Subject: orchard machine for closing trenches

Our growers lay manure and drip pipe in trenches between fruit trees, then shovel the soil back by hand, because no tractor fits under the branches. We want a radio-controlled crawler trencher and tiller, supplied with its backfill augers, and would take 300 a year. One person must also be able to drive it by hand from its left side. It runs on farm diesel.

The trenches are up to 250 mm wide at the mouth, and the loosened soil lies over a strip 1.1 m wide. The tool shaft needs 500 N m at 300 r/min or more. Our other tools weigh up to 60 kg and have hubs of 48 mm bore, with an M12 cross bolt 130 mm each side of the middle. Our fertiliser hopper, fitted on other days, needs an 08B chain drive from a 14-tooth wheel that turns with ground travel and can be disengaged.

At work it must stay under 850 mm high, 1.7 m wide and 2.6 m long, and weigh no more than 950 kg. It should creep at 0.4 km/h or less and travel at 2.5 km/h or more. The tool must lift 150 mm clear of the ground within 5 seconds.

It works in dust, wet clay, stones and old twine. It must hold itself on a 20 degree slope with the engine off. A lost radio signal or the stop button must stop it, and the engine must not start with the tool engaged. Fingers must be kept out of belts and chains.

Our works cuts, welds and machines farm equipment. We have no dies for deep-drawn panels, and two fitters with one hoist assemble each machine.

---

## What the soil and the slope ask

I take 850 kg as the working mass. On firm soil with a friction of 0.67 the tracks can push 850 × 9.81 × 0.67 = 5.6 kN. That is the most the heap can push back, so each of two soil plates is sized for 2.8 kN. On a 20 degree slope the weight pulls 850 × 9.81 × sin 20° = 2.9 kN.

At 337 r/min, 500 N m is 17.6 kW. With a tenth lost in the drive, the engine must give 19.6 kW to the tool alone. I choose a single-cylinder, water-cooled diesel of 20.6 kW at 2,200 r/min.

## Three choices that fix the layout

| Question | Chosen | Alternative | Why it loses |
|---|---|---|---|
| Moving soil into the trench | Two augers of opposite hand before two curved plates | A plain V-blade | It moves soil sideways only by pushing, and all the push available is 5.6 kN |
| Driving the tracks | Gearbox, dog clutches | Hydraulic motors on a fixed pump | 510 N m at 85 r/min and 100 bar needs 27 l/min, or 4.5 kW, drawn even at a creep; the tool leaves about 1 kW |
| Lifting a driven tool | Gearbox that swings about its own input shaft | Fixed gearbox and a jointed shaft | The shaft would have to follow the tool through a 60 degree swing of its arm; here the belt centres never change |

The crankshaft lies across the machine. One belt runs back to the tool and one forward to the travel gearbox, so no bevel gears are needed. The machine backfills in reverse, tool first, so the trench is closed before the tracks straddle it.

## Augers, plates and arm

The flights are 300 mm across and cover 1,390 mm, on 76 × 5 tube. The plates leave a 314 mm gap for the 250 mm trench. A 50 mm square bar behind their lower edges takes the soil's push into the arm.

The tool drive is 140 to 280 mm pulleys, 21 to 58 teeth through an idler, then a chain over 11 and 13 teeth: 6.53 overall. The engine's 89 N m gives 89 × 6.53 × 0.9 = 523 N m. The idler makes the flights sweep inward. Chain pull is 500 / 0.0663 = 7.5 kN, so I use 20B chain.

The lift cylinder has a 50 mm bore and gives 19.6 kN at 100 bar. Its shortest lever is 184 mm, at the bottom of the stroke: 3.6 kN m. Even 200 kg hung at the tool shaft, 573 mm out, asks only 1.1 kN m. A 3 cm³ pump gives 6.6 l/min and fills the 215 mm stroke in 3.8 s.

## Tracks and travel gearbox

Two 180 mm rubber tracks stand on 780 mm each, so 850 kg presses at 30 kPa. Three forward gears and a range pair give 219 to 26 overall, or 0.35 to 2.95 km/h. Reverse gives 0.25 or 0.88 km/h.

The travel clutch carries 100 N m. Even in top gear that is 1.29 kN m at the sprockets, and the tracks slip at 510, so soil protects the gears there. A stone jammed in a track in low reverse lets the clutch put 15.4 kN m on a hub whose taper carries 950 N m; a torque limiter behind the range gears must be added before release. A spring-applied 60 N m brake sits behind every neutral and holds 60 × 4.47 × 1.9 = 510 N m.

To steer, a 22 mm cylinder pushes one track's dogs out of mesh with up to 3.8 kN and seats a cone brake. A spring returns it.

The hopper drive comes from the right idler, 415 mm from the feed shaft; the driven sprocket is 1,160 mm away. A sliding dog disengages it.

## How the pieces are made

At 300 a year, laser cutting, bending and welding jigs pay; panel dies do not.

| Family | Material | Process | What it asks of the shape |
|---|---|---|---|
| Rails, beams, posts | S235 | Sawn tube, drilled, welded | Sleeves where a bolt clamps a hollow section |
| Plates, brackets, tank | S235 | Laser, some bent | Flat blanks |
| Soil plates, lower bar | S355 | Laser and rolled; sawn | One radius, 190 mm |
| Hood, panels, main guards | DC01 | Laser, bent or rolled | Single curvature |
| Gearbox cases, pillow blocks | Cast iron | Sand cast, machined | Draft, and 2 mm of stock on joints |
| Gears | 16MnCr5 | Hobbed, or shaped where a larger row stands close; case hardened | Teeth pointed where they slide into mesh |
| Most gearbox and drive shafts | 42CrMo4 | Turned, milled, ground | Hexagons carry the wheels |
| Track sprockets, skid | Wear steel 450 HB | Laser | Flat plates |
| Brake rings, pivot bushes | Phosphor bronze | Turned from tube | Plain rings |

Engine, clutches, brake, cylinders, valve, pump, tracks, belts, chains, bearings and radio are bought.

## Stopping, starting and wiring

The fuel solenoid, travel clutch and brake all need current to run. A lost signal or the stop button therefore stops the engine, opens the clutch and closes the brake. On a lost signal the board's program must cut the current; it isn't in the model yet. The starter gets current only while a sensor sees the raised tool-clutch lever; a broken lead forbids starting. The board switches the positive side, so a lead chafed to the frame switches nothing on.

The tool-clutch lever is cranked, and its grip points to the rear, 153 mm from the pivot. A straight handle that reaches past the clutch guard would stand 960 mm high when raised; this one rises to 808 mm at most. Lowered, the grip leaves 48 mm over the guard for gloved fingers. The clutch asks 400 N at its bearing, which is 7.8 N m at the lever and 51 N at the grip.

A 12 V, 90 Ah battery feeds the controls through a 20 A fuse. Two hoses run to the lift cylinder and one to each steering cylinder. Push-pull cables join the gear levers to their rails.

## Building and servicing it

1. Weld the frame. Build the travel gearbox on the bench and slide it in from the nose.
2. Fit rollers and idlers, bolt on the front beam, then fit the mudguard and tracks.
3. Hoist in the tool gearbox with its arm, then the engine; fit the belts.
4. Add hopper drive, hood frame, tank, battery and controls.
5. Fit panels and guards, then the plates and augers.

Screws tension the tracks, and a draw bolt lifts a pulley against the tool belt. An eye bolt swings the travel gearbox about its axle to tighten the other belt.

## Check against the brief

| Target | Verdict |
|---|---|
| 300 a year | Not shown: the processes chosen need no panel dies, but the hours per machine have to be worked out |
| 1.1 m strip, 250 mm trench | Met: the augers cover 1,390 mm, the plates 1,256 mm; the gap is 314 mm |
| 500 N m at 300 r/min or more | To be tested: by calculation 523 N m at 337 r/min for the tool alone and about 510 in low reverse at full push; in high reverse at full push the engine will slow, as only about 480 is left at 337 r/min; whether it still gives 500 at 300 r/min is to be tested, and if not, a stronger engine must be chosen or the buyer must agree to low reverse |
| Under 850 mm high at work | Met: 763 mm at the hatch hinges with the tool engaged, and 808 mm at most as its clutch lever is raised |
| 1.7 m wide, 2.6 m long | Met: 1.50 m, and at most 2.36 m with the tool raised |
| 950 kg | To be weighed; estimates run from 750 to 850 kg |
| 0.4 and 2.5 km/h | Met forwards: 0.35 and 2.95 |
| Lift 150 mm in 5 s | Met by calculation: 200 mm under the lower bar's lugs, 3.8 s |
| Other tools, hopper | Met: 47.9 mm shaft ends, cross holes at 130 mm, 14-tooth 08B wheel |
| Hold on 20 degrees | Met by calculation on firm soil: the brake holds 5.6 kN against 2.9; grip in wet clay to be tested, and tipping with the tool raised to be worked out before release |
| Stop and start circuits | Missed for the augers, which run down after a stop; the circuits are to be tested on every machine |
| Radio and hand control | Both built, but the radio only drives, steers, lifts and stops; gear, direction, throttle and tool clutch are set by hand at the machine. Is that enough for the buyer? More would need an actuator on each lever. Radio range to be tested |
| Fingers, dust, clay, twine | Guards, seals and dust cups fitted; to be tested. Missed at the hopper's chain and 14-tooth wheel, which have no guard yet; nor have the tops and ends of the augers. Both need one |
| Two fitters, one hoist | To be tried on the first machine |

The weak spots are my own, and the first two stay open:

- The stop button stops the engine but does not open the tool clutch, and the augers have no brake, so they run down. The stop button and a lost signal must let a spring, held back by current until then, open that clutch, and must close a spring-applied brake behind it; the brake's torque, the stopping time and the extra current have to be worked out.
- A heap on one plate alone is estimated to ask 13 kN of a lower-bar bolt that grips 16; the grip left once the paint has settled must be worked out.
- The large cut edges need brushing by hand.

The model that follows still has augers that run down, and has neither the torque limiter nor the further guards named above. That holds up its release.

design.py (build123d, millimetres) builds the pieces and their assembly, and ends with product, the parts list, where each made piece names the folder of its shop programs. Its other words: bodies: what moves as one, the first standing still; joins: how the copies of a body hold; joints: a tree, each at 0 in the pose drawn; stops: copies that meet at the end of a range; loops: pins that close a linkage; couples: gears, screws, belts and cables; followers: pushed along until they touch; rolls: how it runs on the floor; springs: their two ends; cables: drawn only; order: each copy with the way it comes from, and how far; show: about six seconds of the product at work; along: threaded on before the wire is fixed; pushed: stays until it is moved on; digs: goes into the ground; yearly: how many are made in a year; spec: the ratings, loads, sizes and flows of such a product; drives: what moves each axis; tools: tool points with their payload. Part 1 of 6:

FILE: design.py
"""Radio-controlled crawler trencher and tiller, fitted with its backfill augers. The tool is at -y, the nose at +y."""
import math
from functools import cache

from build123d import *


def polar(r, angle, centre=(0, 0)):
    return (centre[0] + r * math.cos(math.radians(angle)), centre[1] + r * math.sin(math.radians(angle)))


def heading(a, b):
    return math.degrees(math.atan2(b[1] - a[1], b[0] - a[0]))


def turned_by(point, angle, centre=(0, 0)):
    return polar(math.hypot(*point), heading((0, 0), point) + angle, centre)


def ring_of(r, count, first=0):
    return [polar(r, first + 360 * k / count) for k in range(count)]


def meshing(teeth, angle, other_teeth, line):
    """Where a tooth of the mating wheel stands, for a tooth at angle and a line of centres."""
    return (line + 180 + 180 / other_teeth - (angle - line) * teeth / other_teeth) % (360 / other_teeth)


def pitch_radius(pitch, teeth):
    return pitch / 2 / math.sin(math.pi / teeth)


SIDES = (1, -1)  # right, left
PITCH = {3: 0.5, 4: 0.7, 5: 0.8, 6: 1, 8: 1.25, 10: 1.5, 12: 1.75, 16: 2}  # ISO 261 coarse threads
CORE = {3: 2.5, 4: 3.3, 5: 4.2, 6: 5, 8: 6.8, 10: 8.5, 12: 10.2, 16: 14}
CLEAR = {3: 3.2, 4: 4.5, 5: 5.5, 6: 6.6, 8: 9, 10: 11, 12: 13.5, 16: 17.5}
BEARINGS = {6005: (25, 47, 12, 32), 6007: (35, 62, 14, 44), 6204: (20, 47, 14, 28.6), 6205: (25, 52, 15, 33.6),
            6206: (30, 62, 16, 40.4), 6207: (35, 72, 17, 47), 6310: (50, 110, 27, 69), 5007: (35, 62, 36, 45)}  # ISO 15: bore, outside, width, inner ring
HEX_PLAY, DRAFT, DOWEL_EASED = 0.25, 1.5, 8.2  # of two dowels one locates, and the other only clocks
K5, H7, K7, M7 = 0.01, 0.012, -0.005, -0.02  # bearing fits: a journal over its ring's bore, a seat against its ring
# Round pieces are given as (outside, bore): runs of (diameter, length), or (diameter, end diameter, length) for a cone.

# ---- Tracks: rubber track 180 x 72 x 34
TRACK_X, TRACK_W, TRACK_PITCH, TRACK_LINKS, TRACK_TEETH = 410, 180, 72, 34, 8
CARCASS, CORDS, TREAD, IDLER_R, ROLLER_R = 18, 10, 18, 116, 45  # the cords lie 10 outside the face that the wheels run on
TRACK_R = TRACK_PITCH * TRACK_TEETH / (2 * math.pi)
IDLER, AXLE = (100, IDLER_R + CARCASS + TREAD), (971, 186)  # the top run is level; ahead of the last roller the track climbs to its sprocket
SPROCKET_T, AXLE_HEX, SPROCKET_BOLTS = 20, 30, ring_of(43, 6)
HUB_X, HUB_KEY, KEY_X, KEY_FLOOR, HUB_WASHER = 376, (10, 8, 32), 398, 15, (56, 10)  # parallel key DIN 6885 A
HUB_KEYWAY = (HUB_KEY[0] + 0.06, KEY_FLOOR + HUB_KEY[1] + 0.3)  # D10: width, and depth from the axis
SPROCKET_HUB = ([(64, 9), (108, 15), (64, 21)], [(41.8, 37.4, 44), (37.4, 1)])  # drawn onto a 1:10 taper, which carries 950 N m without its key
BEAM, BEAM_Y, BEAM_Z, SIDE_T = (120, 50, 5, 10), (292, 845), 157, 8  # box sections: width, height, wall, corner
ROLLER_Y, ROLLER_Z = [300 + 145 * k for k in range(5)], ROLLER_R + CARCASS + TREAD
ROLLER = ([(2 * ROLLER_R, 25), (44, 56), (2 * ROLLER_R, 25)], [(47 + M7, 21.5), (32, 63), (47 + M7, 21.5)])  # a dirt seal outside each bearing
ROLLER_AXLE = ([(20 + K5, 28.3), (25, 63), (20 + K5, 28.3)], [(12, 22), (CORE[12], 6), (0, 63.6), (CORE[12], 6), (12, 22)])
GUIDE_BOLTS, GUIDE_T = [(940, 115), (980, 141)], 12
DISC_T, DISC_X, YOKE_SEAT, YOKE_SEAL, FELT = 10, 28, 47 + M7, (25, 37, 5), (31.5, 52, 2)
YOKE_T, YOKE_GAP, YOKE_Y, YOKE_BOLTS, BRIDGE_T = 15, 79, 122, (0, 34), 20  # the yoke slides 40 forward and 20 back
STEM_HALF, STEM_Y, STEM_CHAMFER = BEAM[1] / 2 - BEAM[2] - 0.5, (150, 320), 5  # the chamfers clear the corners inside the beam
STEM_TOP, STEM_UNDER = (BEAM_Z - IDLER[1] + way * STEM_HALF for way in SIDES)  # from the idler's axis
TENSION_Z, TENSION_LUG_Y, TENSION_LUG_T = 210, 325, 15
IDLER_SHAFT = ([(25 + K5, 12), (31, YOKE_GAP), (25 + K5, 12)], [])

# ---- Frame
RAIL, RAIL_X, RAIL_Z, RAIL_Y = (60, 60, 4, 8), 275, 222, (90, 1470)
RAIL_TOP, RAIL_UNDER = RAIL_Z + RAIL[1] / 2, RAIL_Z - RAIL[1] / 2
CROSS, CROSS_Y, OUTRIGGER_Y = (60, 80, 5, 10), (502, 772), 368
CROSS_HALF = TRACK_X - BEAM[0] / 2 - SIDE_T
REAR_BEAM, REAR_BEAM_Y, FRONT_BEAM_Y, FRONT_HALF = (80, 50, 4, 8), 130, RAIL_Y[1] - RAIL[0] / 2, RAIL_X - RAIL[0] / 2 - 0.5
REAR_BEAM_X, REAR_BEVEL = (-260, RAIL_X + RAIL[0] / 2), 55  # the left end is sawn back under the tool belt
BEARER, BEARER_X, ENGINE_BOLT_Y = (60, 40, 4, 8), (-110, 140), (560, 715)
DECK_Z, DECK_T, DECK_Y, GUSSET_X, GUSSET_T = 381, 15, (-190, 85), (-118, 118, 225), 10
OUTER_GUSSET_X, LEFT_DECK_X, GUSSET_WEB_Y = -195, -205, (-110, 40)  # two gussets and two webs box the left deck against the thrust of an auger
U_BOLT_D, U_BOLT_HALF, SADDLE_T, AXLE_NOTCH, AXLE_PAD_T = 12, 46, 8, 83, 10  # each rail is notched over the axle with a hole saw, and its saddles bridge the notch
BELLY_T, BELLY_HALF, BELLY_Z, BELLY_Y, BELLY_BOLT_X = 5, 172, 105, (870, 1120), 85  # 100 clear of the ground
BELLY_RIB_X, BELLY_RIB_T, BELLY_RIB_H, BELLY_RIB_GAP = 155, 8, 30, 1.5
SLEEVE = {10: (16, 2.5), 12: (20, 3)}  # tubes welded through hollow sections where a bolt clamps them: outside, wall
THREAD_BOSS = ([(13, 16, 1.5), (16, 12.5)], [(8, 14)])  # welded into a thin wall and dressed flush, to give a screw its thread
SMALL_THREAD_BOSS = ([(9.6, 12, 1.2), (12, 9.8)], [(6, 11)])
BOSS_HOLE = {8: 16.25, 6: 12.25}
BEAM_PLATE_T, BEAM_BOLT_Y = 10, (1340, 1375)  # the front beam comes off to let the gearbox in

# ---- Engine and belts: B section, 17 wide at a pitch of 19
CRANK, FLYWHEEL_D, FLYWHEEL_X = (700, 415), 390, (-240, -155)
ENGINE_RPM, ENGINE_NM, ENGINE_SLIDE = 2200, 89, 20  # it turns anticlockwise, seen from the flywheel
TOOL_PULLEYS, TRAVEL_PULLEYS = (140, 280), (125, 250)  # pitch diameters, the engine's first
RIB_PITCH, RIB_TOP, RIB_ROOT, GROOVE_DEPTH, RIM = 19, 17, 7.4, 14, 3.5
TOOL_BELT_X, TRAVEL_BELT_X, PULLEY_BOLT_R = -288, -364, 30
# A pulley on the back of the slack run tightens the tool belt: with the engine's slots it gives 40 of centre distance to fit the belt and 45 to take it up
TENSIONER_AT, TENSIONER_D, TENSIONER_W, TENSIONER_Z, BELT_BACK = (270, 373), 140, 58, (350, 435), 7
TENSIONER_POST_T, TENSIONER_BLOCK, DRAW_BOLT_Y, DRAW_LUG_Z = 12, (20, 30), 20, 460


def v_grooves(pitch_d):
    top, root, flank = pitch_d + 2 * RIM, pitch_d + 2 * (RIM - GROOVE_DEPTH), (RIB_TOP - RIB_ROOT) / 2
    groove, land = [(top, root, flank), (root, RIB_ROOT), (root, top, flank)], [(top, RIB_PITCH - RIB_TOP)]
    return groove + land + groove + land + groove


ENGINE_PULLEY = ([(TOOL_PULLEYS[0] + 2 * RIM, 20.5), *v_grooves(TOOL_PULLEYS[0]), (TOOL_PULLEYS[0] + 2 * RIM, 6), (TRAVEL_PULLEYS[0] + 2 * RIM, 15),
                  *v_grooves(TRAVEL_PULLEYS[0]), (TRAVEL_PULLEYS[0] + 2 * RIM, 5.5)], [(40, 14), (88, 143)])
AIR_CLEANER, EXHAUST = (420, 265), (73, 690)
PUMP_X, PUMP_BOLTS, CRANK_NOSE_X, PUMP_TANG = 205, [(-52, 0), (62, 0)], 196, (8, 12)  # the pump's tang lies in a slot of the crankshaft

# ---- Travel gearbox, 3 + 1 speeds and two ranges; places are (y, z) from the axle
M_FINAL, M_CHANGE, GEAR_W, SHIFT, FORK_T, GROOVE, GROOVE_D, SHAFT_HEX = 3, 2.5, 14, 16, 15, 16, 34, 22
PINION, FINAL, BULL, CENTRE, FIRST, REVERSE = 17, 20, 38, 76, 61, 24
SECOND, THIRD, HIGH = (24, 54), (31, 47), 39
CHANGE_CENTRES, STEER_LINE, RANGE_LINE, CHANGE_LINE, INPUT_LINE = M_CHANGE * (PINION + FIRST) / 2, 28, 35, 90, 112
STEER_AT = polar(M_FINAL * (FINAL + BULL) / 2, STEER_LINE)
RANGE_AT = polar(M_CHANGE * (PINION + CENTRE) / 2, RANGE_LINE, STEER_AT)
CHANGE_AT = polar(CHANGE_CENTRES, CHANGE_LINE, RANGE_AT)
INPUT_AT = polar(CHANGE_CENTRES, INPUT_LINE, CHANGE_AT)  # so high that the travel belt passes over the mudguard
REVERSE_LINE = INPUT_LINE + 2 * math.degrees(math.asin(M_CHANGE * (PINION + REVERSE) / 4 / CHANGE_CENTRES))
REVERSE_AT = polar(CHANGE_CENTRES, REVERSE_LINE, CHANGE_AT)
SHORT_FORK, LONG_FORK, STEER_FORK, FORK_LINES, STEER_LINES, STEER_TRAVEL = 60, 110, 115, (10, 70, 10), (97, 120), 14
SHIFT_RAILS = [polar(reach, line, at) for reach, line, at in zip((SHORT_FORK, SHORT_FORK, LONG_FORK), FORK_LINES, (INPUT_AT, INPUT_AT, CHANGE_AT))]
STEER_RAILS = [polar(STEER_FORK, line, STEER_AT) for line in STEER_LINES]
SLAVE_LINE, SLAVE_BOLT_R = 60, 28
SLAVE_VENT_D, SLAVE_VENT_R = 3, 9  # beside the rail, a hole opens the room under each steering piston to the case
BOX_ROOM = [(0, 0, 65.5), (*STEER_AT, 103), (*RANGE_AT, 86), (*SHIFT_RAILS[2], 34), (*SHIFT_RAILS[1], 34), (*REVERSE_AT, 42), (*STEER_RAILS[1], 36)]
BOX_IN, BOX_WALL, BOX_PAD, BOX_BOSS, RAIL_STOP, EAR_T = 122, 8, 140, 146, 118, 18
FACE_STOCK, AXLE_FACED, NOSE_FACED, REVERSE_FACED = 2, 90, 92, 42  # the seats of the axle tubes, the nose, the reverse pin's washer and the steering cylinders are faced
BOX_PLUGS, BOX_VENT = [(70, -35), (261, 164)], (228, 262)  # drain and level plugs: the wheels of the change shaft dip, and carry oil to the reverse gear and the sliders
SHAFT_SEAT, STEER_SEAT, RAIL_SEAL, RANGE_SEAL = 47 + H7, 62 + M7, (12, 20, 5), (20, 35, 7)
STEER_CAP = (47, 7)  # shuts the bore through which the press backs the inner ring of each steering bearing
BRAKE_X, BRAKE_W, BRAKE_HEX, BRAKE_BOLTS = 152, 66, 17, ring_of(72.5, 3, 30)  # the brake is on the range shaft, behind every neutral
STAY_PLATE_T, STAY_EYE_W, STAY_EYE_LENGTH, STAY_WASHER = 15, 9, 150, (8.4, 21, 4)
SLEEVE_PHASE = meshing(BULL, 0, FINAL, STEER_LINE)
FIRST_PHASE = meshing(FIRST, 0, PINION, INPUT_LINE)
FIRST_X, LOW_X, HIGH_X, THIRD_X, SECOND_X, BULL_X, SLEEVE_X = -108, -92, -30, -14, 48, 38, 14
HEX_BORE, HUB_W, WEB_HOLES = SHAFT_HEX - 0.5, 12, ring_of(45, 2)  # wheels too large for a vise are screwed to a plate by two holes in the web
RANGE_D, RANGE_HEX, HIGH_HUB_D, PINION_W = 34.8, 30, 46, 28  # the range shaft is one piece with its pinion, and nearly as thick as the pinion's root
POINT_D, POINT_ANGLE = 4, 120  # a cone so many modules across is sunk into each gap, and points the teeth on the side where they enter


def tip(module, teeth):
    return module * (teeth + 2)


def hub_wheel(teeth, hub=GROOVE_D, bore=HEX_BORE):
    return ([(tip(M_CHANGE, teeth), GEAR_W), (hub, HUB_W)], [(bore, GEAR_W + HUB_W)])


FIRST_WHEEL, SECOND_WHEEL, THIRD_WHEEL = (hub_wheel(z) for z in (FIRST, SECOND[1], THIRD[1]))
HIGH_WHEEL = hub_wheel(HIGH, HIGH_HUB_D, RANGE_HEX - 0.5)
FIRST_SLIDER = ([(tip(M_CHANGE, PINION), GEAR_W), (GROOVE_D, 34), (44, 4), (GROOVE_D, GROOVE), (44, 4)], [(HEX_BORE, 72)])
TOP_SLIDER = ([(tip(M_CHANGE, THIRD[0]), GEAR_W), (GROOVE_D, GROOVE), (tip(M_CHANGE, SECOND[0]), GEAR_W)], [(HEX_BORE, 44)])
RANGE_SLIDER = ([(tip(M_CHANGE, PINION), GEAR_W), (GROOVE_D, GROOVE), (tip(M_CHANGE, HIGH), GEAR_W)], [(HEX_BORE, 44)])
REVERSE_GEAR = ([(tip(M_CHANGE, PINION), GEAR_W), (GROOVE_D, 18), (tip(M_CHANGE, REVERSE), GEAR_W)], [(26 + M7, 46)])  # on two needle bearings, with an oil hole between them
REVERSE_SEAT, REVERSE_PIN_X, OIL_HOLE = 16, -144, 3  # the pin slips into both halves, and a screw draws its shoulder against the left one
REVERSE_PIN = ([(REVERSE_SEAT - 0.04, 35.7), (19.99, 46.6), (30, 4), (18, 178.7), (REVERSE_SEAT - 0.04, 14)], [(8, 18), (CORE[8], 5), (0, 256)])
THRUST_RING, SHORT_SPACER, MIDDLE_SPACER, LONG_SPACER = (([(28.5, w - 0.1)], [(25.7, w - 0.1)]) for w in (2, 18, 36, 48))  # they place the fixed wheels
RANGE_SPACER = ([(40, 35.9)], [(35, 35.9)])  # between the low and the high wheel
CLIP, CLIP_X = (23.9, 34, 1.2), (FIRST_X + GEAR_W, THIRD_X - 1.3)  # DIN 471 25: the range slider runs between two circlips
STEER_BORE, DOG_D, DOGS, DOG_SLOT, DOG_H, SLEEVE_GROOVE_D = 35, 52, 9, 23, 8, 46  # the slot is in degrees; a dog takes again after 34 of track
CENTRE_WHEEL = ([(DOG_D, 9), (tip(M_CHANGE, CENTRE), 26), (DOG_D, 9)], [(STEER_BORE, 44)])
CONE_D, CONE_SLOPE = 70, 2 * math.tan(math.radians(8))
STEER_SLEEVE = ([(DOG_D, 10), (tip(M_FINAL, FINAL), 40), (SLEEVE_GROOVE_D, GROOVE), (CONE_D, 2), (CONE_D, CONE_D - 18 * CONE_SLOPE, 18)], [(STEER_BORE, 86)])
BRAKE_RING = ([(80.06, 26)], [(CONE_D, CONE_D - 22 * CONE_SLOPE, 22), (CONE_D - 22 * CONE_SLOPE, 4)])
BULL_GEAR = ([(tip(M_FINAL, BULL), 26), (52, 16), (43, 2)], [(AXLE_HEX - 0.5, 44)])
CHANGE_SHAFT = ([(20 + K5, 13.8), (26, BOX_IN - 0.1 + CLIP_X[0]), (CLIP[0], 1.3), (26, CLIP_X[1] - CLIP_X[0] - 1.3), (CLIP[0], 1.3), (26, BOX_IN - 0.1 - THIRD_X), (20 + K5, 13.8)], [])
RANGE_SHAFT = ([(20 + K5, 13.8), (26, 44.2), (RANGE_D, 63.7), (tip(M_CHANGE, PINION), PINION_W), (RANGE_D, 103.9), (26, 4), (20 + K5, 14.1), (19.96, 16), (19.8, 36)], [])
STEER_SHAFT = ([(30 + K5, 15.8), (STEER_BORE - 0.08, 108.4), (STEER_BORE + 0.04, 27), (STEER_BORE - 0.08, 108.4), (30 + K5, 15.8)], [])
INPUT_END, NOSE_END, CLUTCH_HEX_X, COIL_SCREW_X = -395, -272, -290, -258
INPUT_SHAFT = ([(24.8, 123), (25 + K5, 125), (30, 29), (25.2, 239.8), (20 + K5, 14)], [(8, 18), (CORE[8], 5), (0, 507.8)])
NOSE_TUBE = ([(64.08, 24), (70, 126)], [(52.4, 25), (52 + H7, 15), (46, 85), (52 + H7, 25)])  # the inner bearing lies clear of the press fit
COIL_KEY = (6.2, 3.5)  # the coil's set screw stands in this hole and keeps the coil from turning
AXLE_TUBE_X, AXLE_END = 82, 372
AXLE_TUBE = ([(74.08, 64), (86, 90.5), (80, 135.5)], [(62 + M7, 14), (56, 250), (62 + M7, 26)])  # its shoulder stands against the inner saddle
HALF_SHAFT = ([(34.8, 43.7), (35 + K5, 14), (35 + K5, 34.4, 2), (34.4, 246), (34.4, 35 + K5, 2), (35 + K5, 14), (42, 14), (42, 37.5, 45)],
              [(12, 24), (CORE[12], 6), (0, 314.7), (CORE[16], 8), (16, 28)])
RAIL_END, RAIL_D, RAIL_ARM, RAIL_ARM_LINES, CABLE_BRACKET_T = 160, 18, 80, (43, 80, 43), 6  # each rail carries an arm for its push-pull cable
FORK_X = (FIRST_X + SHIFT + 52.5, THIRD_X + SHIFT + 14.5, LOW_X + SHIFT + 14.5)  # in neutral
PLUNGER_X, PLUNGER_LINE, PLUNGER_BALL, PLUNGER_LENGTH, RAIL_GROOVE = 70, 43, 6, 40, [(RAIL_D, RAIL_D - 3, 1.5), (RAIL_D - 3, 2), (RAIL_D - 3, RAIL_D, 1.5)]
PLUNGER_SEATED = RAIL_D / 2 - 2.5 + PLUNGER_BALL / math.sqrt(2)  # from the rail's axis to the centre of a ball in its groove


def shift_rail(fork_x):
    """The fork is welded against the step; the three grooves are the detent's."""
    end, stop, land = (11.92, RAIL_END - RAIL_STOP + SHIFT), RAIL_STOP - SHIFT, [(RAIL_D, SHIFT - 5)]
    return ([end, (16, stop + fork_x + FORK_T), (RAIL_D, PLUNGER_X - SHIFT - 2.5 - fork_x - FORK_T), *RAIL_GROOVE, *land, *RAIL_GROOVE, *land, *RAIL_GROOVE,
             (RAIL_D, stop - PLUNGER_X - SHIFT - 2.5), end], [(0, 2 * RAIL_END - 16), (CORE[6], 4), (6, 12)])


FIRST_RAIL, TOP_RAIL, RANGE_RAIL = (shift_rail(x) for x in FORK_X)
SLAVE_BORE, SLAVE_STROKE = 22, STEER_TRAVEL + 2  # 3.8 kN at 100 bar, which holds a track with 1.2 kN; the cone seats before the piston ends its stroke
STEER_FORK_X, SPRING_SEAT = SLEEVE_X + 50.5, BOX_IN + 2  # the return spring stands in a pocket of the case's wall
STEER_RAIL = ([(11.92, 38), (25, RAIL_STOP + STEER_FORK_X), (23, 41.5), (11.92, 36)], [(6, 12), (CORE[6], 4), (0, 282)])
# Shot-peened, 225 to 375 N: returns the piston against 6 bar, at 475 to 790 MPa in its coils
STEER_SPRING = dict(wire=3.5, outer=34, active_coils=5, free_length=65.5, fitted_length=SPRING_SEAT - STEER_FORK_X - FORK_T)
TOP_RATIO = TRAVEL_PULLEYS[1] / TRAVEL_PULLEYS[0] * THIRD[1] / THIRD[0] * CENTRE / PINION * BULL / FINAL  # 2.95 km/h; first gear in the low range gives 0.35

# ---- Tool gearbox and chain arm; places are (u, v) from the lift pivot, u along the top of the case
PIVOT, CASE_TILT, ARM_DROP, LIFT = (-90, 445), 16, 12, (-25, 35)
M_TOOL, TOOL_TEETH, TOOL_CENTRES, TOOL_HEX, TOOL_SHIFT = 3, (21, 17, 58), 129.5, 36, 34  # pinion, idler, wheel
CHAIN_PITCH, CHAIN_ROLLER, CHAIN_TEETH, CHAIN_T, CHAIN_GAP = 31.75, 19.05, (11, 13), 18, 19.6  # ISO 606 20B-1
CHAIN_CENTRES, QUENCH_R = 443, 0.6  # 40 links; the hardened sprockets have no sharp corner in their bores
SHOE_R, SHOE_W, SHOE_H, SHOE_LIFT, SHOE_SOCKET, SHOE_SCREW = 80, 70, 24, 25, 12, 70  # a screw lifts the shoe under the slack run
COUNTER_AT = polar(TOOL_CENTRES, 180 + ARM_DROP)
# The idler makes the augers turn as the engine does, so that their flights sweep the soil inward.
TO_PINION, TO_WHEEL = (M_TOOL * (TOOL_TEETH[1] + teeth) / 2 for teeth in TOOL_TEETH[::2])
TOOL_IDLER_AT = polar(TO_PINION, 180 + ARM_DROP + math.degrees(math.acos((TO_PINION ** 2 + TOOL_CENTRES ** 2 - TO_WHEEL ** 2) / (2 * TO_PINION * TOOL_CENTRES))))
FOOT_AT = polar(CHAIN_CENTRES, 180 + ARM_DROP, COUNTER_AT)
AUGER = turned_by(FOOT_AT, CASE_TILT, PIVOT)
TOOL_RATIO = TOOL_PULLEYS[1] / TOOL_PULLEYS[0] * TOOL_TEETH[2] / TOOL_TEETH[0] * CHAIN_TEETH[1] / CHAIN_TEETH[0]
CASE_SPLIT, CASE_DEPTH, CASE_BOSS, CASE_SEAT, COVER_T, CASE_TOP, CASE_REAR = 70, 148, 92, 64, 12, 80, -250
CASE_BODY = [(70, 85, 30), (-255.8, 85, 10), (-255.8, -140, 10), (-70, -140, 60), (70, -55, 40)]
CASE_ROOM = [(60, 73.5, 20), (-228, 73.5, 15), (-228, -130, 15), (-72, -130, 50), (60, -50, 30)]
CASE_RIM = [(84, 97, 44), (-255.8, 97, 8), (-255.8, -154, 8), (-66, -154, 70), (84, -63, 50)]
COVER_BOLTS = [(-239, 87), (-165, 87), (-90, 87), (-15, 87), (64, 77), (74, -10), (40, -78), (-45, -130), (-140, -144), (-239, -142), (-239, -70), (-239, 20)]
COVER_DOWELS = [(-200, -143), (25, 86)]
CHAIN_WINDOW = (-33, 33, -124, 30)  # x0, x1, v0, v1
FLANGE_T, FLANGE_BOLTS, FLANGE_SCREWS = 12, [(-48, 60), (0, 60), (48, 60)], [(side * 58, v) for side in SIDES for v in (-20, -110)]  # (x, v)
EAR_AT, EAR_W, RAM_BASE, RAM_PIN_D, LUG_T = (-117, -180), 30, (435, 135), 20, 10
RAM_X = CASE_SPLIT - EAR_W / 2
RAM_EYE = turned_by(EAR_AT, CASE_TILT, PIVOT)
RAM_SHUT, RAM_LENGTH, RAM_OPEN = (math.dist(RAM_BASE, turned_by(EAR_AT, CASE_TILT + a, PIVOT)) for a in (LIFT[1], 0, LIFT[0]))
RAM_PIN = ([(30, 5), (19.9, 52.4)], [(0, 34.4), (CORE[8], 5), (8, 18)])
TRUNNION = ([(74.08, 26), (79.6, 48)], [(62 + M7, 56), (54, 4), (58, 14)])  # 0.4 of play in short bushes takes up the welded decks' errors
TRUNNION_SEAT = CASE_BOSS - TRUNNION[0][0][1] + TRUNNION[1][0][1]
COUNTER_SEAT = 72 + K7
PILLOW_X, PILLOW_W, PILLOW_R, PILLOW_BOLT, PILLOW_FOOT = 92.5, 50, 53, 76, 21
PILLOW_BUSH, NIPPLE_Z = ([(88.06, 30)], [(80, 30)]), 15
TOOL_INPUT_END, TOOL_CLUTCH_X, TOOL_CLUTCH_HEX, RELEASE_X, RELEASE_TRAVEL, FINGER_D = -317, -215, 27, -174, 15, 20
TOOL_INPUT = ([(32, 101.7), (34.9, 79), (35 + K5, 50), (42, 193.8), (35 + K5, 14)], [(12, 24), (CORE[12], 6), (0, 408.5)])
TOOL_COUNTER = ([(35 + K5, 16.8), (42, 2 * CASE_SEAT - 0.2), (35 + K5, 16.8)], [])
TOOL_PINION = ([(tip(M_TOOL, TOOL_TEETH[0]), 30), (48, 12.4), (66, 9.6)], [(TOOL_HEX - 0.5, 52)])
TOOL_IDLER = ([(tip(M_TOOL, TOOL_TEETH[1]), 30)], [(26 + M7, 30)])  # on a needle bearing
IDLER_PIN, IDLER_FACE = ([(18.04, 27.7), (19.96, 30.6), (32, 4)], []), -CASE_SEAT - 0.3
TOOL_WHEEL = ([(46.5, 2), (tip(M_TOOL, TOOL_TEETH[2]), 28), (56, 24.8)], [(TOOL_HEX - 0.5, 54.8)])
COUNTER_SPACER, FOOT_SPACER = ([(46.5, 54.8)], [(42, 54.8)]), ([(68, 25.8)], [(58.5, 25.8)])
TURRET_AT, TURRET_PLATE, TURRET_BOLTS = (8, -150), (96, 150, 6), [(x, u) for x in (-42, 28) for u in (-58, 62)]  # (x, u)
BREATHER_AT = (TURRET_AT[0] - 10, TURRET_AT[1] + 48)
TURRET = ([(26, 20.7), (44, 16)], [(18, 36.7)])
SPINDLE = ([(17.92, 40), (14, 3), (17.92, 6.3), (40, 22)], [])
CRANK_V, CRANK_T, CRANK_R, CRANK_PIN_X, CRANK_DETENT_R = 53, 12, 152, -27.8, 100
PIN_SEAT = {6: 5.98, 8: 7.96, 12: 11.96}  # reamed holes that grip a dowel
HANDLE_LINE, HANDLE_D, HANDLE_PATH = 203, 14, [(0, 0), (28, 0, 28), (68, 22, 28), (230, 22)]
ARM_W, ARM_SIDE_T, ARM_BAND_T, FOOT_R, FOOT_SEAT, FOOT_BOLT_R, FOOT_HEX = 70, 10, 4, 88, 122, 75, 50
FOOT_FACED, FOOT_FACED_D = 9, 180  # the arm's foot is faced, bored and tapped after welding
ARM_OUTLINE = [(CASE_REAR - FLANGE_T, 44, 0), (-470, -32, 40), (*FOOT_AT, FOOT_R), (CASE_REAR - FLANGE_T, -135, 0)]
FOOT_BOLTS = ring_of(FOOT_BOLT_R, 6, 0)  # the lowest drains the oil
FOOT_HOUSING = ([(FOOT_SEAT - 0.1, FOOT_FACED), (168, 12), (122, 21)], [(110 + H7, 27.3), (96, 2.7), (72, 12)])  # the outer rings slide, with 0.6 of end play
FOOT_FACE = FOOT_FACED + FOOT_HOUSING[0][1][1]
DUST_CUP, DUST_CUP_X, FOOT_FELT = ([(131, 18.5)], [(125, 14.5), (49.93, 4)]), 66, (100, 125, 4)  # turns with the shaft and laps the housing, to keep soil and twine off the seal
TOOL_LEVEL = (-170, -81)  # the level plug: the tool wheel dips
ARM_BOSS, ARM_BOSS_HOLE = ([(20, 16)], [(10, 16)]), 20.25  # welded through the arm, to give a bolt its thread
LUG_BOSS, LUG_BOSS_HOLE, LUG_BOSS_PROUD = ([(28, 17)], [(16, 17)]), 28.3, 4  # the chain's connecting link passes boss and bolt inside the arm, the flange screws outside
TOOL_SHAFT = ([(47.9, 115.5), (50 + K5, 49.6), (57, 69.8), (50 + K5, 49.6), (47.9, 115.5)], [])
SKID_T, SKID_W, SKID_L, SKID_LINE = 8, 36, 240, 166

# ---- Backfiller
AUGER_TUBE, AUGER_X, AUGER_BOLT_X, AUGER_HUB_X = (76, 5), (158, 750), 130, 85
AUGER_HUB = ([(60, 60), (76, 8), (76, 65.6, 5), (65.6, 110)], [(48.1, 183)])  # the spigot backs a full butt weld to the tube
FLIGHT_R, FLIGHT_T, FLIGHT_PITCH, FLIGHT_ARC, FLIGHT_X, FLIGHT_START = 150, 5, 340, 186, 166, (110, 195)
FLIGHT_STEP = FLIGHT_ARC + 0.7  # a weld gap between the sections
BLADE_T, BLADE_R, BLADE_X, BLADE_TOP, BLADE_END = 4, 190, (157, 628), (-524, 460), -52
BLADE_BOLT_X, BLADE_BOLT_DOWN = (180, 342, 504), 54
CROSSBAR, CROSSBAR_HALF = (40, 40, 3, 6), 540
STAY_T, STAY_BOLTS, STAY_SPACER_DOWN = 8, [(-370, 4)], 200  # the stays' other bolts go into a round spacer, so far down the top of the arm
STAY_SPACER = ([(20, ARM_W + 2 * ARM_SIDE_T)], [(10, 20), (CORE[10], 5), (0, ARM_W + 2 * ARM_SIDE_T - 50), (CORE[10], 5), (10, 20)])
LOWER_BAR, LOWER_BAR_HALF, LOWER_BAR_LINE, LUG_BOLTS = (50, 50, 4, 8), 600, -25, [(-447, -148), (-300, -116)]  # takes the push of the soil
LUG_BOLT_WASHER = (17, 30, 3)  # 300 HV; each M16 10.9 grips 16 kN, and a heap on one plate alone asks 13

# ---- Hood and guards
EDGE_BREAK = 0.3  # brushed onto the cut edges of the sheets, plates and tubes that a hand meets
HOOD_HALF, HOOD_TOP, HOOD_HEM, HOOD_R, HOOD_T, HOOD_Y = 290, 750, 633, 55, 1.5, (90, 1465)
WINDOW, HATCH, HATCH_LAP = (-20, 140, 518, 796), (-160, 215, 905, 1385), 15
HINGE_X, HINGE_Y, HINGE_Z, LATCH_AT, HATCH_OPEN = -186, (1000, 1340), HOOD_TOP + 7, (195, 1310), 190.8
HOOP_T, HOOP_FOOT, PANEL_T = 6, 622, 2
PANEL_SCREWS = [(-212, 735), (0, 735), (212, 735), (265, 640), (106, 640), (-42, 640), (-265, 640)]
PANEL_NOTCH, NOSE_STRIP_Z, NOSE_SCREW_X = (-112, 661), 325, (-200, 0, 200)
LIP_X, LIP_ROOT, LIP_EDGE, OVAL = -56, 618, (0, 580), (95, 58)
SIDE_RAIL, SIDE_RAIL_Z, HOOD_SCREW_Y = (30, 30, 3, 4), 647, (430, 730, 1310)
BATTEN, BATTEN_X, BATTEN_Y, CROSS_BATTEN_X = (20, 6), 202, [135 + 200 * k for k in range(4)], (-66, 66)  # screwed under the hood's top, to stiffen it
SIDE_RAIL_X = HOOD_HALF - HOOD_T - SIDE_RAIL[0] / 2
POST, FOOT_T, FOOT_HOLES = (40, 40, 3, 6), 6, [(-36, 0), (0, 36)]
POST_X, LEFT_POST_X = HOOD_HALF - HOOD_T - POST[0] / 2, -115
POST_Y = (HOOD_Y[0] + HOOP_T + POST[0] / 2, HOOD_Y[1] - HOOP_T - POST[0] / 2)
REAR_TOP, FENDER_TOP = RAIL_TOP + REAR_BEAM[1], SIDE_RAIL_Z - SIDE_RAIL[1] / 2
FEET = [(POST_X, POST_Y[0], REAR_TOP, 0), (LEFT_POST_X, POST_Y[0], REAR_TOP, 0), (POST_X, POST_Y[1], RAIL_TOP, 90), (-POST_X, POST_Y[1], RAIL_TOP, 180)]
FOOT_SCREWS = [(*turned_by(hole, turn, (x, y)), z) for x, y, z, turn in FEET for hole in FOOT_HOLES]
FENDER_X, FENDER_HEM, FENDER_T, FENDER_NOTCH = (-480, -262), 547, 3, (-HOOD_HALF - 2, 125)
CLIP_SCREW, CLIP_REACH = (-462, 188), 14  # under the fender this screw holds a clip for the start sensor's lead
GUARD_X, GUARD_R, GUARD_T, GUARD_FRONT, GUARD_SCREWS = (-340, -145), 165, 1.5, 120, [(-310, 25), (-190, 25)]
GUARD_END, GUARD_SIDE_Z, GUARD_BRACKET_T, GUARD_FOOT_SCREWS = -22, 325, 10, [(-225, -42), (-160, -42)]  # it wraps under the pulley
CHAIN_GUARD_X, CHAIN_GUARD = (506, 550), [(80, 172, 75), (-165, 492, 78)]
OILER_DOWN = 165  # a hole in the chain guard's back, to oil the chain
BELT_GUARD_Y, BELT_GUARD_Z, BELT_GUARD_T = HOOD_Y, (331, 578), 2
MUDGUARD_T, MUDGUARD_X, MUDGUARD_LIP, MUDGUARD_TAB, MUDGUARD_BOLT_Y = 3, -322, 364, 80, (420, 820, 1250)  # 27 above the tread, and 11 under the travel belt
BELT_GUARD_SCREWS, CLINCH_SHANK = [(155 + 310 * k, z) for z in (562, 352) for k in range(5)], 8.7
TONGUE_T, TONGUE_REACH, TONGUE_Z = 3, 32, -HOOD_T - 0.2
GUARD_STAY_BOLTS = [(434, -114), (460, -126)]

# ---- Controls
LEVER_X, LEVER_Y, LEVER_Z, LEVER_T, LEVER_W, LEVER_UP, LEVER_DOWN, LEVER_SWING = -314, (1405, 1240, 850, 710), 590, 5, 20, 128, 40, 23
LEVER_POSE = (-LEVER_SWING, 0, -LEVER_SWING, -LEVER_SWING)
BRACKET_T, LEVER_GAP, LEVER_DETENT_R = 8, 0.7, 27
DETENT_BALL, DETENT_HOLE, DETENT_LENGTH = 5, 4, 16  # spring plunger M8
BALL_OUT = math.sqrt(DETENT_BALL ** 2 - DETENT_HOLE ** 2) / 2  # from the face to the centre of a seated ball
LEVER_HUB, NOTCH, NOTCH_FLANK, INTERLOCK_W, INTERLOCK_GUIDE_Y = 36, 2.5, 65, 10, 38  # a bar lets only one gear lever at a time leave neutral; it slides up to a friction of 0.5
NOSE_SEATED = LEVER_HUB - NOTCH + INTERLOCK_W / 2 / math.sin(math.radians(NOTCH_FLANK))  # from the pivot to the centre of the bar's nose in its notch
INTERLOCK_LIFT = round(LEVER_HUB + INTERLOCK_W / 2 - NOSE_SEATED, 1)
CLUTCH_PIVOT, CLUTCH_Y, CLUTCH_T, CLUTCH_HALF, CLUTCH_ARM, CLUTCH_TAIL = (LEFT_POST_X, 640), 59, 8, 12, 60, 52
CLUTCH_GRIP = (-150, 30)  # from the pivot: near enough to keep the raised lever under 850, and high enough for fingers over the clutch guard
# Raised, the lever is 13 degrees past centre and keeps the clutch out. It has then moved the release bearing 14: 11 for the clutch, 0.7 for the play of the pins,
# and 2 of free play, which is set, and set again as the discs wear, by turning a rod end on the link
CLUTCH_CRANK, CLUTCH_LIFT, ROCKER_AT, ROCKER_Y, ROCKER_ARM, ROCKER_SWING = polar(20, 165), 90, (-168, 398), (-124, 67), 48, 18
LINK_TOP, LINK_FOOT = (CLUTCH_PIVOT[0] + CLUTCH_CRANK[0], CLUTCH_PIVOT[1] + CLUTCH_CRANK[1]), (ROCKER_AT[0] + ROCKER_ARM, ROCKER_AT[1])
LINK_ROD, ROD_END, ROD_END_BALL = 200, (24, 9, 36, 17), (15.9, 12)  # ISO 12240-4 K, M8: head, its width, length, thread; ball, its width
SENSOR_AT, SENSOR_D, SENSOR_GAP, REST_T = (LEFT_POST_X, 600), 12, 1.5, 6  # it sees the lever's tail only while the lever is raised; the gap stays under 2, of an assured 3.2
ROCKER_TUBE = ([(20, ROCKER_Y[1] - ROCKER_Y[0])], [(12.2, ROCKER_Y[1] - ROCKER_Y[0])])
ROCKER_PIN = ([(12, 3), (9, 1.15), (12, 208.4), (9, 1.15), (12, 3)], [])
CLUTCH_BUSH, BUSH_HOLE = ([(20, 73)], [(14, 73)]), 20.25  # welded through the hoop and the left post, then reamed
CLUTCH_SPINDLE = ([(13.9, CLUTCH_T + 73.4), (9, 1.15), (13.9, 3)], [])
VALVE_AT, STOP_AT, KEY_AT, BUTTON_AT, AERIAL_AT, FENDER_HOLE = (-352, 450), (-380, 650), (-435, 610), (-435, 700), (-430, 1380), (-415, 550)
SHEATH_X, SHEATH_BACK, SHEATH_D, SHEATH_BEND, SHEATH_WAYS = LEVER_X + 8, 115, 6, 75, (-1, -1, 1, -1)  # push-pull cables
SHEATH_RISE = (0, 10, 0, 0)  # the second climbs over the travel clutch

# ---- Ground drive for the fertilizer feed: ISO 606 08B-1
FEED, FEED_PITCH, FEED_ROLLER, FEED_TEETH, FEED_T, FEED_X, FEED_HEX = (-150, 483), 12.7, 8.5, (15, 22, 14), 6, 522, 19
FEED_TUBE_X, FEED_TUBE = 312, ([(66, 108)], [(47 + M7, 12), (40, 84), (47 + M7, 12)])
FEED_SHAFT_X, FEED_SHAFT = 276.3, ([(22, 5.7), (24.9, 30), (25 + K5, 108), (31, 6), (25, 96), (18.9, 6.4)],
                                   [(8, 18), (CORE[8], 5), (0, 206.1), (CORE[8], 5), (8, 18)])
FEED_AXLE = ([(25 + K5, 12), (31, YOKE_GAP), (25 + K5, 12), (24.8, 60.5), (22, 5.7)], [(0, 146.2), (CORE[8], 5), (8, 18)])
FEED_BASE, FEED_BASE_T, FEED_BOLTS, FEED_CHEEK_X = (290, 450, -190, -85), 8, [(365, -105), (432, -170), (432, -105)], (322, 398)
FEED_SLIDE, DOG_X, DOG_TRAVEL, DOG_PIN_R = 6, 462, 12, 20  # the base slides each way to tighten the chain
FEED_DOG = ([(56, 5), (GROOVE_D, 8.6), (56, 45.9)], [(HEX_BORE, 59.5)])
FEED_ROD, FEED_ROD_X, FEED_GRIP = (30, 570), (-150, 485), ([(22, 76)], [(10.1, 76)])

# ---- Tank, battery and control box
TANK_X, TANK_Y, TANK_Z, TANK_T, FILLER_AT, TANK_BOLT_Y = (240, 400), (960, 1400), (365, 625), 2, (350, 1005), (1130, 1360)
TANK_PORTS = [(275, 400), (275, 585), (360, 381)]  # suction, return, drain
TANK_LEG_T, CRADLE_T, CRADLE_Y = 6, 4, (1110, 1310)
FILLER_NECK = ([(36, 45.5), (34, 3), (36, 9.5)], [(30, 58)])
PORT_BOSS = ([(26, 14)], [(16, 14)])  # M16 x 1.5 hose port
BATTERY_X, BATTERY_Y, BATTERY_Z, TRAY_T, TRAY_BOLT_Y, STRAP_Y = (324, 496), (355, 665), (385, 575), 4, (430, 620), 522
BATTERY_POLES, FUSE_X = [(35, 45), (35, 275)], -22
STRAP_X = (BATTERY_X[0] - 4, BATTERY_X[1] + 4)
SHIELD_X, SHIELD_Y, SHIELD_Z, SHIELD_LIP, SHIELD_TAB = 487, (385, 775), 634, 38, 400
CONTROL_AT, CONTROL_BOX, CONTROL_FEET, SHELF_T = (-105, 1400), (160, 110, 45), 92, 8
BOARD, BOARD_Z = (120, 84, 1.6), 12
BOARD_HOLES = [(side * x, y) for side in SIDES for x, y in ((55, 37), (55, -37), (12.5, -32))]
GLAND_X, GLAND_Z, PLUG_Y = (-50, -25, 0, 25, 50), 30, -12
LID_SCREWS = [(x, y) for x in (-72, 72) for y in (-47, 47)]


# ---- Sketches
def course(a, b):
    """Heading of the line that touches circles a and b, each (x, y, r), with both on its left."""
    return heading(a, b) + math.degrees(math.asin((a[2] - b[2]) / math.dist(a[:2], b[:2])))


def lap(circles, inset=0, closed=True):
    """Lines and arcs drawn anticlockwise round the circles; a negative radius turns the other way."""
    ring = [(x, y, r - inset) for x, y, r in circles]
    pairs = list(zip(ring, ring[1:] + ring[:closed]))
    ways, edges = [course(a, b) - 90 for a, b in pairs], []
    for k, (a, b) in enumerate(pairs):
        edges.append(Edge.make_line(polar(a[2], ways[k], a), polar(b[2], ways[k], b)))
        if b[2] and (closed or k + 1 < len(pairs)):
            sweep = (ways[(k + 1) % len(ways)] - ways[k]) % math.copysign(360, b[2])
            edges.append(Edge.make_three_point_arc(*(polar(b[2], ways[k] + sweep * f, b) for f in (0, 0.5, 1))))
    return edges


def corners(points, closed=True):
    """The circles that round the corners (x, y) or (x, y, radius) of a polyline."""
    circles = []
    for k, here in enumerate(points):
        if len(here) < 3 or not closed and k in (0, len(points) - 1):
            circles.append((*here[:2], 0))
            continue
        way = heading(points[k - 1], here)
        turn = (heading(here, points[(k + 1) % len(points)]) - way + 180) % 360 - 180
        r = math.copysign(here[2], turn)
        circles.append((*polar(r / math.cos(math.radians(turn / 2)), way + 90 + turn / 2, here), r))
    return circles


def hull(circles, inset=0):
    return Face(Wire(lap(circles, inset)))


def outline(points, inset=0):
    return hull(corners(points), inset)


def oblong(x0, x1, y0, y1, r=0):
    return outline([(x0, y0, r), (x1, y0, r), (x1, y1, r), (x0, y1, r)])


def disc(d, at=(0, 0)):
    return Face(Wire.make_circle(d / 2, Plane(origin=(*at[:2], 0))))


def slot(a, b, width):
    return hull([(*a, width / 2), (*b, width / 2)])


def hexagon(flats):
    return outline(ring_of(flats / math.sqrt(3), 6))


def strip(circles, thickness):
    """The section of a bent sheet, which lies to the left of the way round the circles."""
    a, b = lap(circles, 0, False), lap(circles, thickness, False)
    return Face(Wire([*a, Edge.make_line(a[-1] @ 1, b[-1] @ 1), *b[::-1], Edge.make_line(b[0] @ 0, a[0] @ 0)]))


def lathe_line(steps, way=1, edge=0.5):
    """(radius, z) corners of an outside (way 1) or a bore (way -1); each edge that leads from an end is chamfered."""
    points, z = [], 0
    for k, step in enumerate(steps):
        r0, r1, length = step[0] / 2, step[-2] / 2, step[-1]
        leads = lambda r, others: r0 == r1 > 0 and length > 2 * edge and all(way * (r - d / 2) > edge + 0.05 for s in others for d in s[:-1])
        ramp = lambda r, others, end: bool(others) and 0 < way * (others[0][end] / 2 - r) <= 0.55  # up to a slightly larger step
        points += [(r0 - way * edge, z), (r0, z + edge)] if leads(r0, steps[:k]) else [(r0, z + ramp(r0, steps[:k][::-1], -2))]
        z = round(z + length, 6)
        points += [(r1, z - edge), (r1 - way * edge, z)] if leads(r1, steps[k + 1:]) else [(r1, z - ramp(r1, steps[k + 1:], 0))]
    return [p for k, p in enumerate(points) if k == 0 or math.dist(p, points[k - 1]) > 1e-6]


def length_of(piece):
    return sum(step[-1] for step in piece[0])


def involute(module, teeth, phase):
    """A 20 degree spur gear with 0.15 of backlash, its teeth drawn a little past the tip circle."""
    r, pressure = module * teeth / 2, math.radians(20)
    base, root, top = r * math.cos(pressure), r - 1.25 * module, r + 1.08 * module
    roll = lambda a: math.tan(a) - a
    half = lambda q: math.degrees((math.pi * module / 2 - 0.15) / (2 * r) + roll(pressure) - roll(math.acos(min(1, base / q))))
    low, edges = max(base, root + 0.4 * module), []
    radii = [low + (top - low) * f for f in ((0, 0.1, 0.3, 0.62, 1) if teeth < 35 else (0, 0.42, 1))]
    fillet = [(root + up * module, half(low) + math.degrees(out * module / root)) for up, out in ((0, 0.33), (0.12, 0.125), (0.4, 0))]
    arcs = [fillet] + [[(q, half(q)) for q in radii[j:j + 3]] for j in range(0, len(radii) - 1, 2)]
    lines = [[fillet[-1], (low, half(low))]] * (base > fillet[-1][0]) + [[(top, half(top)), (top, -half(top))], [fillet[0], (root, 360 / teeth - fillet[0][1])]]
    for k in range(teeth):
        side = lambda points, way: [polar(q, phase + 360 * k / teeth + way * angle) for q, angle in points]
        edges += [Edge.make_three_point_arc(*side(arc, way)) for arc in arcs for way in SIDES]
        edges += [Edge.make_line(*side(line, 1)) for line in lines] + [Edge.make_line(*side(line, -1)) for line in lines[:-2]]
    return Wire(edges)


def link_places(a, b, teeth, pitch, shoe=None):
    """(x, y, heading) of each link of a chain round wheels a and b, each (x, y, r), and the angle of a link on each; a shoe bends the run from b to a."""
    edges = lap([a, b, shoe] if shoe else [a, b])
    runs, arcs = (Wire(edges[:1]), Wire(edges[2:-1])), (edges[1], edges[-1])
    wraps = [z * arc.length / (2 * math.pi * wheel[2]) for z, arc, wheel in zip(teeth[::-1], arcs, (b, a))]
    free = sum(run.length for run in runs)
    straight, places, angles, at = round(free / pitch + sum(wraps)) - sum(wraps), [], [], 0
    for run, arc, wheel, z, wrap in zip(runs, arcs, (b, a), teeth[::-1], wraps):
        count, enter = straight * run.length / free, heading(wheel, tuple(arc @ 0))
        while at < count:
            places.append((*tuple(run @ (at / count))[:2], heading((0, 0), tuple(run % (at / count)))))
            at += 1
        at -= count
        angles.insert(0, enter + 360 * at / z)
        while at < wrap - 1e-6:
            places.append((*polar(wheel[2], enter + 360 * at / z, wheel), enter + 90 + 360 * at / z))
            at += 1
        at -= wrap
    return places, angles


# ---- Features, added to the part that is being built
ACROSS, UPRIGHT = Plane.YZ, Plane.XZ  # sketches in (y, z) rise along +x, those in (x, z) along -y


def pad(face, z0, z1, on=Plane.XY, mode=Mode.ADD):
    faces = face if isinstance(face, list) else [face]
    extrude([on.offset(z0) * f for f in faces], amount=z1 - z0, dir=on.z_dir, mode=mode)


def pocket(face, z0, z1, on=Plane.XY):
    pad(face, z0, z1, on, Mode.SUBTRACT)


def holes(d, points, z0=-1, z1=40, on=Plane.XY):
    pocket([disc(d, p) for p in points], z0, z1, on)

def break_edges(sheet, thickness, size):
    """Chamfers the cut edges on both faces of a sheet, but for round holes, which are covered. Size 0 leaves the sheet as it comes off the laser."""
    normals = {}
    for face in sheet.faces() if size else []:
        for edge in face.edges():
            normals.setdefault(edge, []).append(face.normal_at(edge @ 0.5))
    square = [edge for edge, ways in normals.items() if ways[0].get_angle(ways[-1]) > 45]
    cut = [edge for edge in square if not edge.is_closed and abs(edge.length - thickness) > 0.01]
    if cut:
        chamfer(cut, size)


def break_ends(tube):
    """Chamfers both sawn ends, inside and out."""
    levels = tube.edges().group_by(Axis.Z)
    chamfer(levels[0] + levels[-1], EDGE_BREAK)


def tapped(d, points, mouth, depth, on=Plane.XY):
    """Blind threads; the tap drill goes three pitches deeper. A negative depth goes down."""
    holes(d, points, *sorted((mouth, mouth + depth)), on)
    for point in points:
        turned([(CORE[d], abs(depth) + 3 * PITCH[d]), (CORE[d], 0.1, 0.3 * CORE[d])], at=on.location * Pos(*point, mouth) * Rot(180 * (depth < 0), 0, 0), edge=0.1, mode=Mode.SUBTRACT)


def drafted(circles, z0, z1, mode=Mode.ADD, draft=DRAFT, rounding=0):
    """A cast body that narrows from z0 to z1, where its edge may be rounded."""
    body = Solid.extrude_taper(Pos(0, 0, z0) * (hull(circles) if z1 > z0 else -hull(circles)), Vector(0, 0, z1 - z0), draft)
    if rounding:
        body = body.fillet(rounding, body.faces().sort_by(Axis.Z)[-(z1 > z0)].edges())
    add(body, mode=mode)


def boss(at, r, z0, z1):
    """Stands on a cast wall at z0, with a fillet at its root and 3 degrees of draft."""
    way, high = math.copysign(1, z1 - z0), abs(z1 - z0)
    root = min(3, high - 0.5)
    section = outline([(0, -1), (r + root + 0.5, -1), (r + root + 0.5, 0), (r, 0, root), (r - high * math.tan(math.radians(3)), high), (0, high)])
    revolve(Pos(*at, z0) * Rot(90 * way, 0, 0) * section, Axis((*at, 0), (0, 0, 1)))


def turned(outside, bore=(), at=Location(), edge=0.5, mode=Mode.ADD):
    line = lathe_line(outside, 1, edge)
    inside = lathe_line(bore, -1, edge) if bore else [(0, 0), (0, line[-1][1])]
    section = Face(Wire.make_polygon([(r, 0, z) for r, z in line + inside[::-1]]))
    revolve(at * section, Axis.Z.located(at), mode=mode)


def block(x0, x1, y0, y1, z0, z1, r=0, mode=Mode.ADD):
    pad(oblong(x0, x1, y0, y1, r), z0, z1, mode=mode)


def rod(a, b, d, mode=Mode.ADD):
    way = Vector(b) - Vector(a)
    pad(disc(d), 0, way.length, Plane(origin=a, z_dir=way), mode)


def ball(at, d):
    with Locations(at):
        Sphere(d / 2)


def box_tube(section, end, start=0):
    w, h, wall, r = section
    pad(oblong(-w / 2, w / 2, -h / 2, h / 2, r), start, end)
    pocket(oblong(wall - w / 2, w / 2 - wall, wall - h / 2, h / 2 - wall, r - wall), start, end)


def teeth_cut(module, teeth, z0, z1, phase=0):
    pocket(Face(Wire.make_circle(tip(module, teeth) / 2 + 2), [involute(module, teeth, phase)]), z0, z1)


def point_places(module, teeth, phase):
    return ring_of(module * teeth / 2, teeth, phase + 180 / teeth)


def point_depth(module):
    return POINT_D * module / 2 / math.tan(math.radians(POINT_ANGLE / 2))


def teeth_pointed(module, teeth, z0, z1, phase, way):
    """Points the teeth on their upper (way 1) or lower face."""
    with Locations([Pos(*at, (z1 if way > 0 else z0) + way * point_depth(module) / 10) * Rot(180 * (way > 0), 0, 0) for at in point_places(module, teeth, phase)]):
        Cone(1.1 * POINT_D * module / 2, 0, 1.1 * point_depth(module), align=(Align.CENTER, Align.CENTER, Align.MIN), mode=Mode.SUBTRACT)


def dogs_cut(first, z0, z1):
    """Slots with radial flanks; first is the angle of one."""
    flanks = [(first + 360 * k / DOGS - DOG_SLOT / 2, first + 360 * k / DOGS + DOG_SLOT / 2) for k in range(DOGS)]
    pocket([outline([polar(10, a), polar(DOG_D * 0.6, a), polar(DOG_D * 0.6, b), polar(10, b)]) for a, b in flanks], z0, z1)


def hex_bore(flats, length, corner=0):
    bore = hexagon(flats + HEX_PLAY)
    pocket(bore.fillet_2d(corner, bore.vertices()) if corner else bore, -1, length + 1)


def hex_flats(flats, z0, z1):
    pocket(Face(Wire.make_circle(flats), [hexagon(flats).outer_wire()]), z0, z1)


def chain_wheel(pitch, roller, teeth, thickness, phase=0):
    """A plate sprocket; phase is the angle of a roller seat."""
    r, seat = pitch_radius(pitch, teeth), roller / 2 + 0.3
    pad(disc(2 * r + 0.4 * pitch), 0, thickness)
    gaps = zip(ring_of(r, teeth, phase), ring_of(r + pitch / 4, teeth, phase))
    pocket([hull([(*a, seat), (*b, seat + pitch / 9)]) for a, b in gaps], 0, thickness)


def helicoid(r0, r1, arc, hand, below=None, above=None):
    """A screw surface at the flight's pitch, as thick as the flight, its rim broken on both faces; below or above give the faces as (thicknesses, mm)."""
    sections, count = [], round(arc / 12)
    for k in range(count + 1):
        angle, radii = arc * (k / count - 0.5), [r0 * ((r1 - EDGE_BREAK) / r0) ** (j / 6) for j in range(7)]
        side = lambda share, more: [Vector(*polar(r, hand * angle), FLIGHT_PITCH * angle / 360 + more
                                           + share * FLIGHT_T * math.hypot(1, FLIGHT_PITCH / (2 * math.pi * r))) for r in radii]
        low, high = side(*(below or (-0.5, 0))), side(*(above or (0.5, 0)))
        rim = [low[-1], *(Vector(*polar(r1, hand * angle), z) for z in (low[-1].Z + EDGE_BREAK, high[-1].Z - EDGE_BREAK)), high[-1]]
        sections.append(Wire([Edge.make_spline(low), *map(Edge.make_line, rim, rim[1:]), Edge.make_spline(high[::-1]), Edge.make_line(high[0], low[0])]))
    return Solid.make_loft(sections)


# ---- Sizes that follow from the layout
TOOL_CHAIN = [(*at, pitch_radius(CHAIN_PITCH, z)) for at, z in zip((COUNTER_AT, FOOT_AT), CHAIN_TEETH)]
TOOL_BELT = [(*PIVOT, TOOL_PULLEYS[1] / 2), (*TENSIONER_AT, -TENSIONER_D / 2 - BELT_BACK), (*CRANK, TOOL_PULLEYS[0] / 2)]
TRAVEL_BELT = [(*CRANK, TRAVEL_PULLEYS[0] / 2), (AXLE[0] + INPUT_AT[0], AXLE[1] + INPUT_AT[1], TRAVEL_PULLEYS[1] / 2)]
TENSIONER_POST_X, TENSIONER_HUB = RAIL[0] / 2 - RAIL_X, 63
FEED_CHAIN = [(*at, pitch_radius(FEED_PITCH, z)) for at, z in zip((IDLER, FEED), FEED_TEETH)]
BAND_WAY = course(*ARM_OUTLINE[2:])  # the underside of the arm
SHOE_CREST = polar(SHOE_LIFT, BAND_WAY + 90, polar(CHAIN_CENTRES / 2, course(*TOOL_CHAIN[::-1]), polar(TOOL_CHAIN[1][2], course(*TOOL_CHAIN[::-1]) - 90, FOOT_AT)))
SHOE = (*polar(SHOE_R + CHAIN_ROLLER / 2 + 0.1, BAND_WAY - 90, SHOE_CREST), -SHOE_R - CHAIN_ROLLER / 2 - 0.1)
SHOE_FRAME = Plane(origin=(*polar(SHOE_R, BAND_WAY + 90, SHOE), 0), x_dir=(*polar(1, BAND_WAY), 0), z_dir=(*polar(1, BAND_WAY - 90), 0))  # z down from the shoe's top
SHOE_FLOOR = SHOE_FRAME.to_local_coords(Vector(*ARM_OUTLINE[3][:2])).Z - ARM_BAND_T
TOOL_LINKS, TOOL_SEATS = link_places(*TOOL_CHAIN, CHAIN_TEETH, CHAIN_PITCH, SHOE)
FEED_LINKS, FEED_SEATS = link_places(*FEED_CHAIN, FEED_TEETH[:2], FEED_PITCH)
TRACK_WHEELS = [(*IDLER, IDLER_R + CORDS), (ROLLER_Y[-1], ROLLER_Z, ROLLER_R + CORDS), (*AXLE, TRACK_R)]
TRACK_PATH = Wire(lap(TRACK_WHEELS))
TRACK_CORES, TRACK_HOLES = ([(*tuple(TRACK_PATH @ f)[:2], heading((0, 0), tuple(TRACK_PATH % f))) for f in ((k + share) / TRACK_LINKS for k in range(TRACK_LINKS))]
                            for share in (0.25, 0.75))
BOX_EDGE = Wire(lap(BOX_ROOM, -BOX_WALL - 9))
BOX_EARS = [tuple(BOX_EDGE @ f)[:2] for f in (0.109, 0.165, 0.22, 0.275, 0.385, 0.48, 0.565, 0.66, 0.76, 0.86, 0.95)]  # none lies under the sump
BOX_DOWELS, STAY_EAR, BRACKET_EARS = [BOX_EARS[1], BOX_EARS[8]], BOX_EARS[3], BOX_EARS[4:7]
SHEATH_AT = [polar(RAIL_ARM, line, at) for line, at in zip(RAIL_ARM_LINES, SHIFT_RAILS)]
BOX_BOLTS = [at for at in BOX_EARS if at not in BOX_DOWELS]
BRAKE_SEATS = [(RANGE_AT[0] + y, RANGE_AT[1] + z) for y, z in BRAKE_BOLTS]
PLUNGER_HOLES = [Plane(origin=(*at, PLUNGER_X), z_dir=(*polar(1, PLUNGER_LINE), 0)) for at in SHIFT_RAILS]
SLAVE_BOLTS = [[polar(way * SLAVE_BOLT_R, SLAVE_LINE, at) for way in SIDES] for at in STEER_RAILS[::-1]]
SLAVE_VENTS = [polar(SLAVE_VENT_R, SLAVE_LINE - 90, at) for at in STEER_RAILS[::-1]]
STEER_PADS = [[polar(way * 21, SLAVE_LINE, at) for way in SIDES] for at in STEER_RAILS]
BLADE_FOOT = polar(12, BLADE_END - 90, polar(BLADE_R, BLADE_END))
BLADE_LINE = [(BLADE_TOP[0] - AUGER[0], BLADE_TOP[1] - AUGER[1], 0), (0, 0, -BLADE_R), (*BLADE_FOOT, 0)]
BLADE_WAY = course(*BLADE_LINE[:2])
BLADE_BOLT = polar(BLADE_BOLT_DOWN, BLADE_WAY, BLADE_LINE[0])
CROSSBAR_AT = polar(BLADE_T + CROSSBAR[0] / 2, BLADE_WAY + 90, BLADE_BOLT)
CROSSBAR_ON_ARM = turned_by(CROSSBAR_AT, -CASE_TILT, FOOT_AT)
ARM_TOP_WAY = course(*ARM_OUTLINE[:2])
STAY_SPACER_AT = polar(STAY_SPACER[0][0][0] / 2, ARM_TOP_WAY - 90, polar(STAY_SPACER_DOWN, ARM_TOP_WAY, ARM_OUTLINE[0]))
STAY_HOLES = [STAY_SPACER_AT, *STAY_BOLTS]
LOWER_BAR_AT = polar(BLADE_R + BLADE_T + LOWER_BAR[0] / 2, LOWER_BAR_LINE)
GUARD_LINE = [(GUARD_FRONT - PIVOT[0], GUARD_R, 0), (0, 0, GUARD_R), (GUARD_END - PIVOT[0], -GUARD_R, 0)]
STAY_UNDER, BELLY_BOLTS = RAIL_UNDER - STAY_PLATE_T, [(side * BELLY_BOLT_X, y) for y in (CROSS_Y[1], FRONT_BEAM_Y) for side in SIDES]
GUARD_BACK = course(*CHAIN_GUARD[::-1])
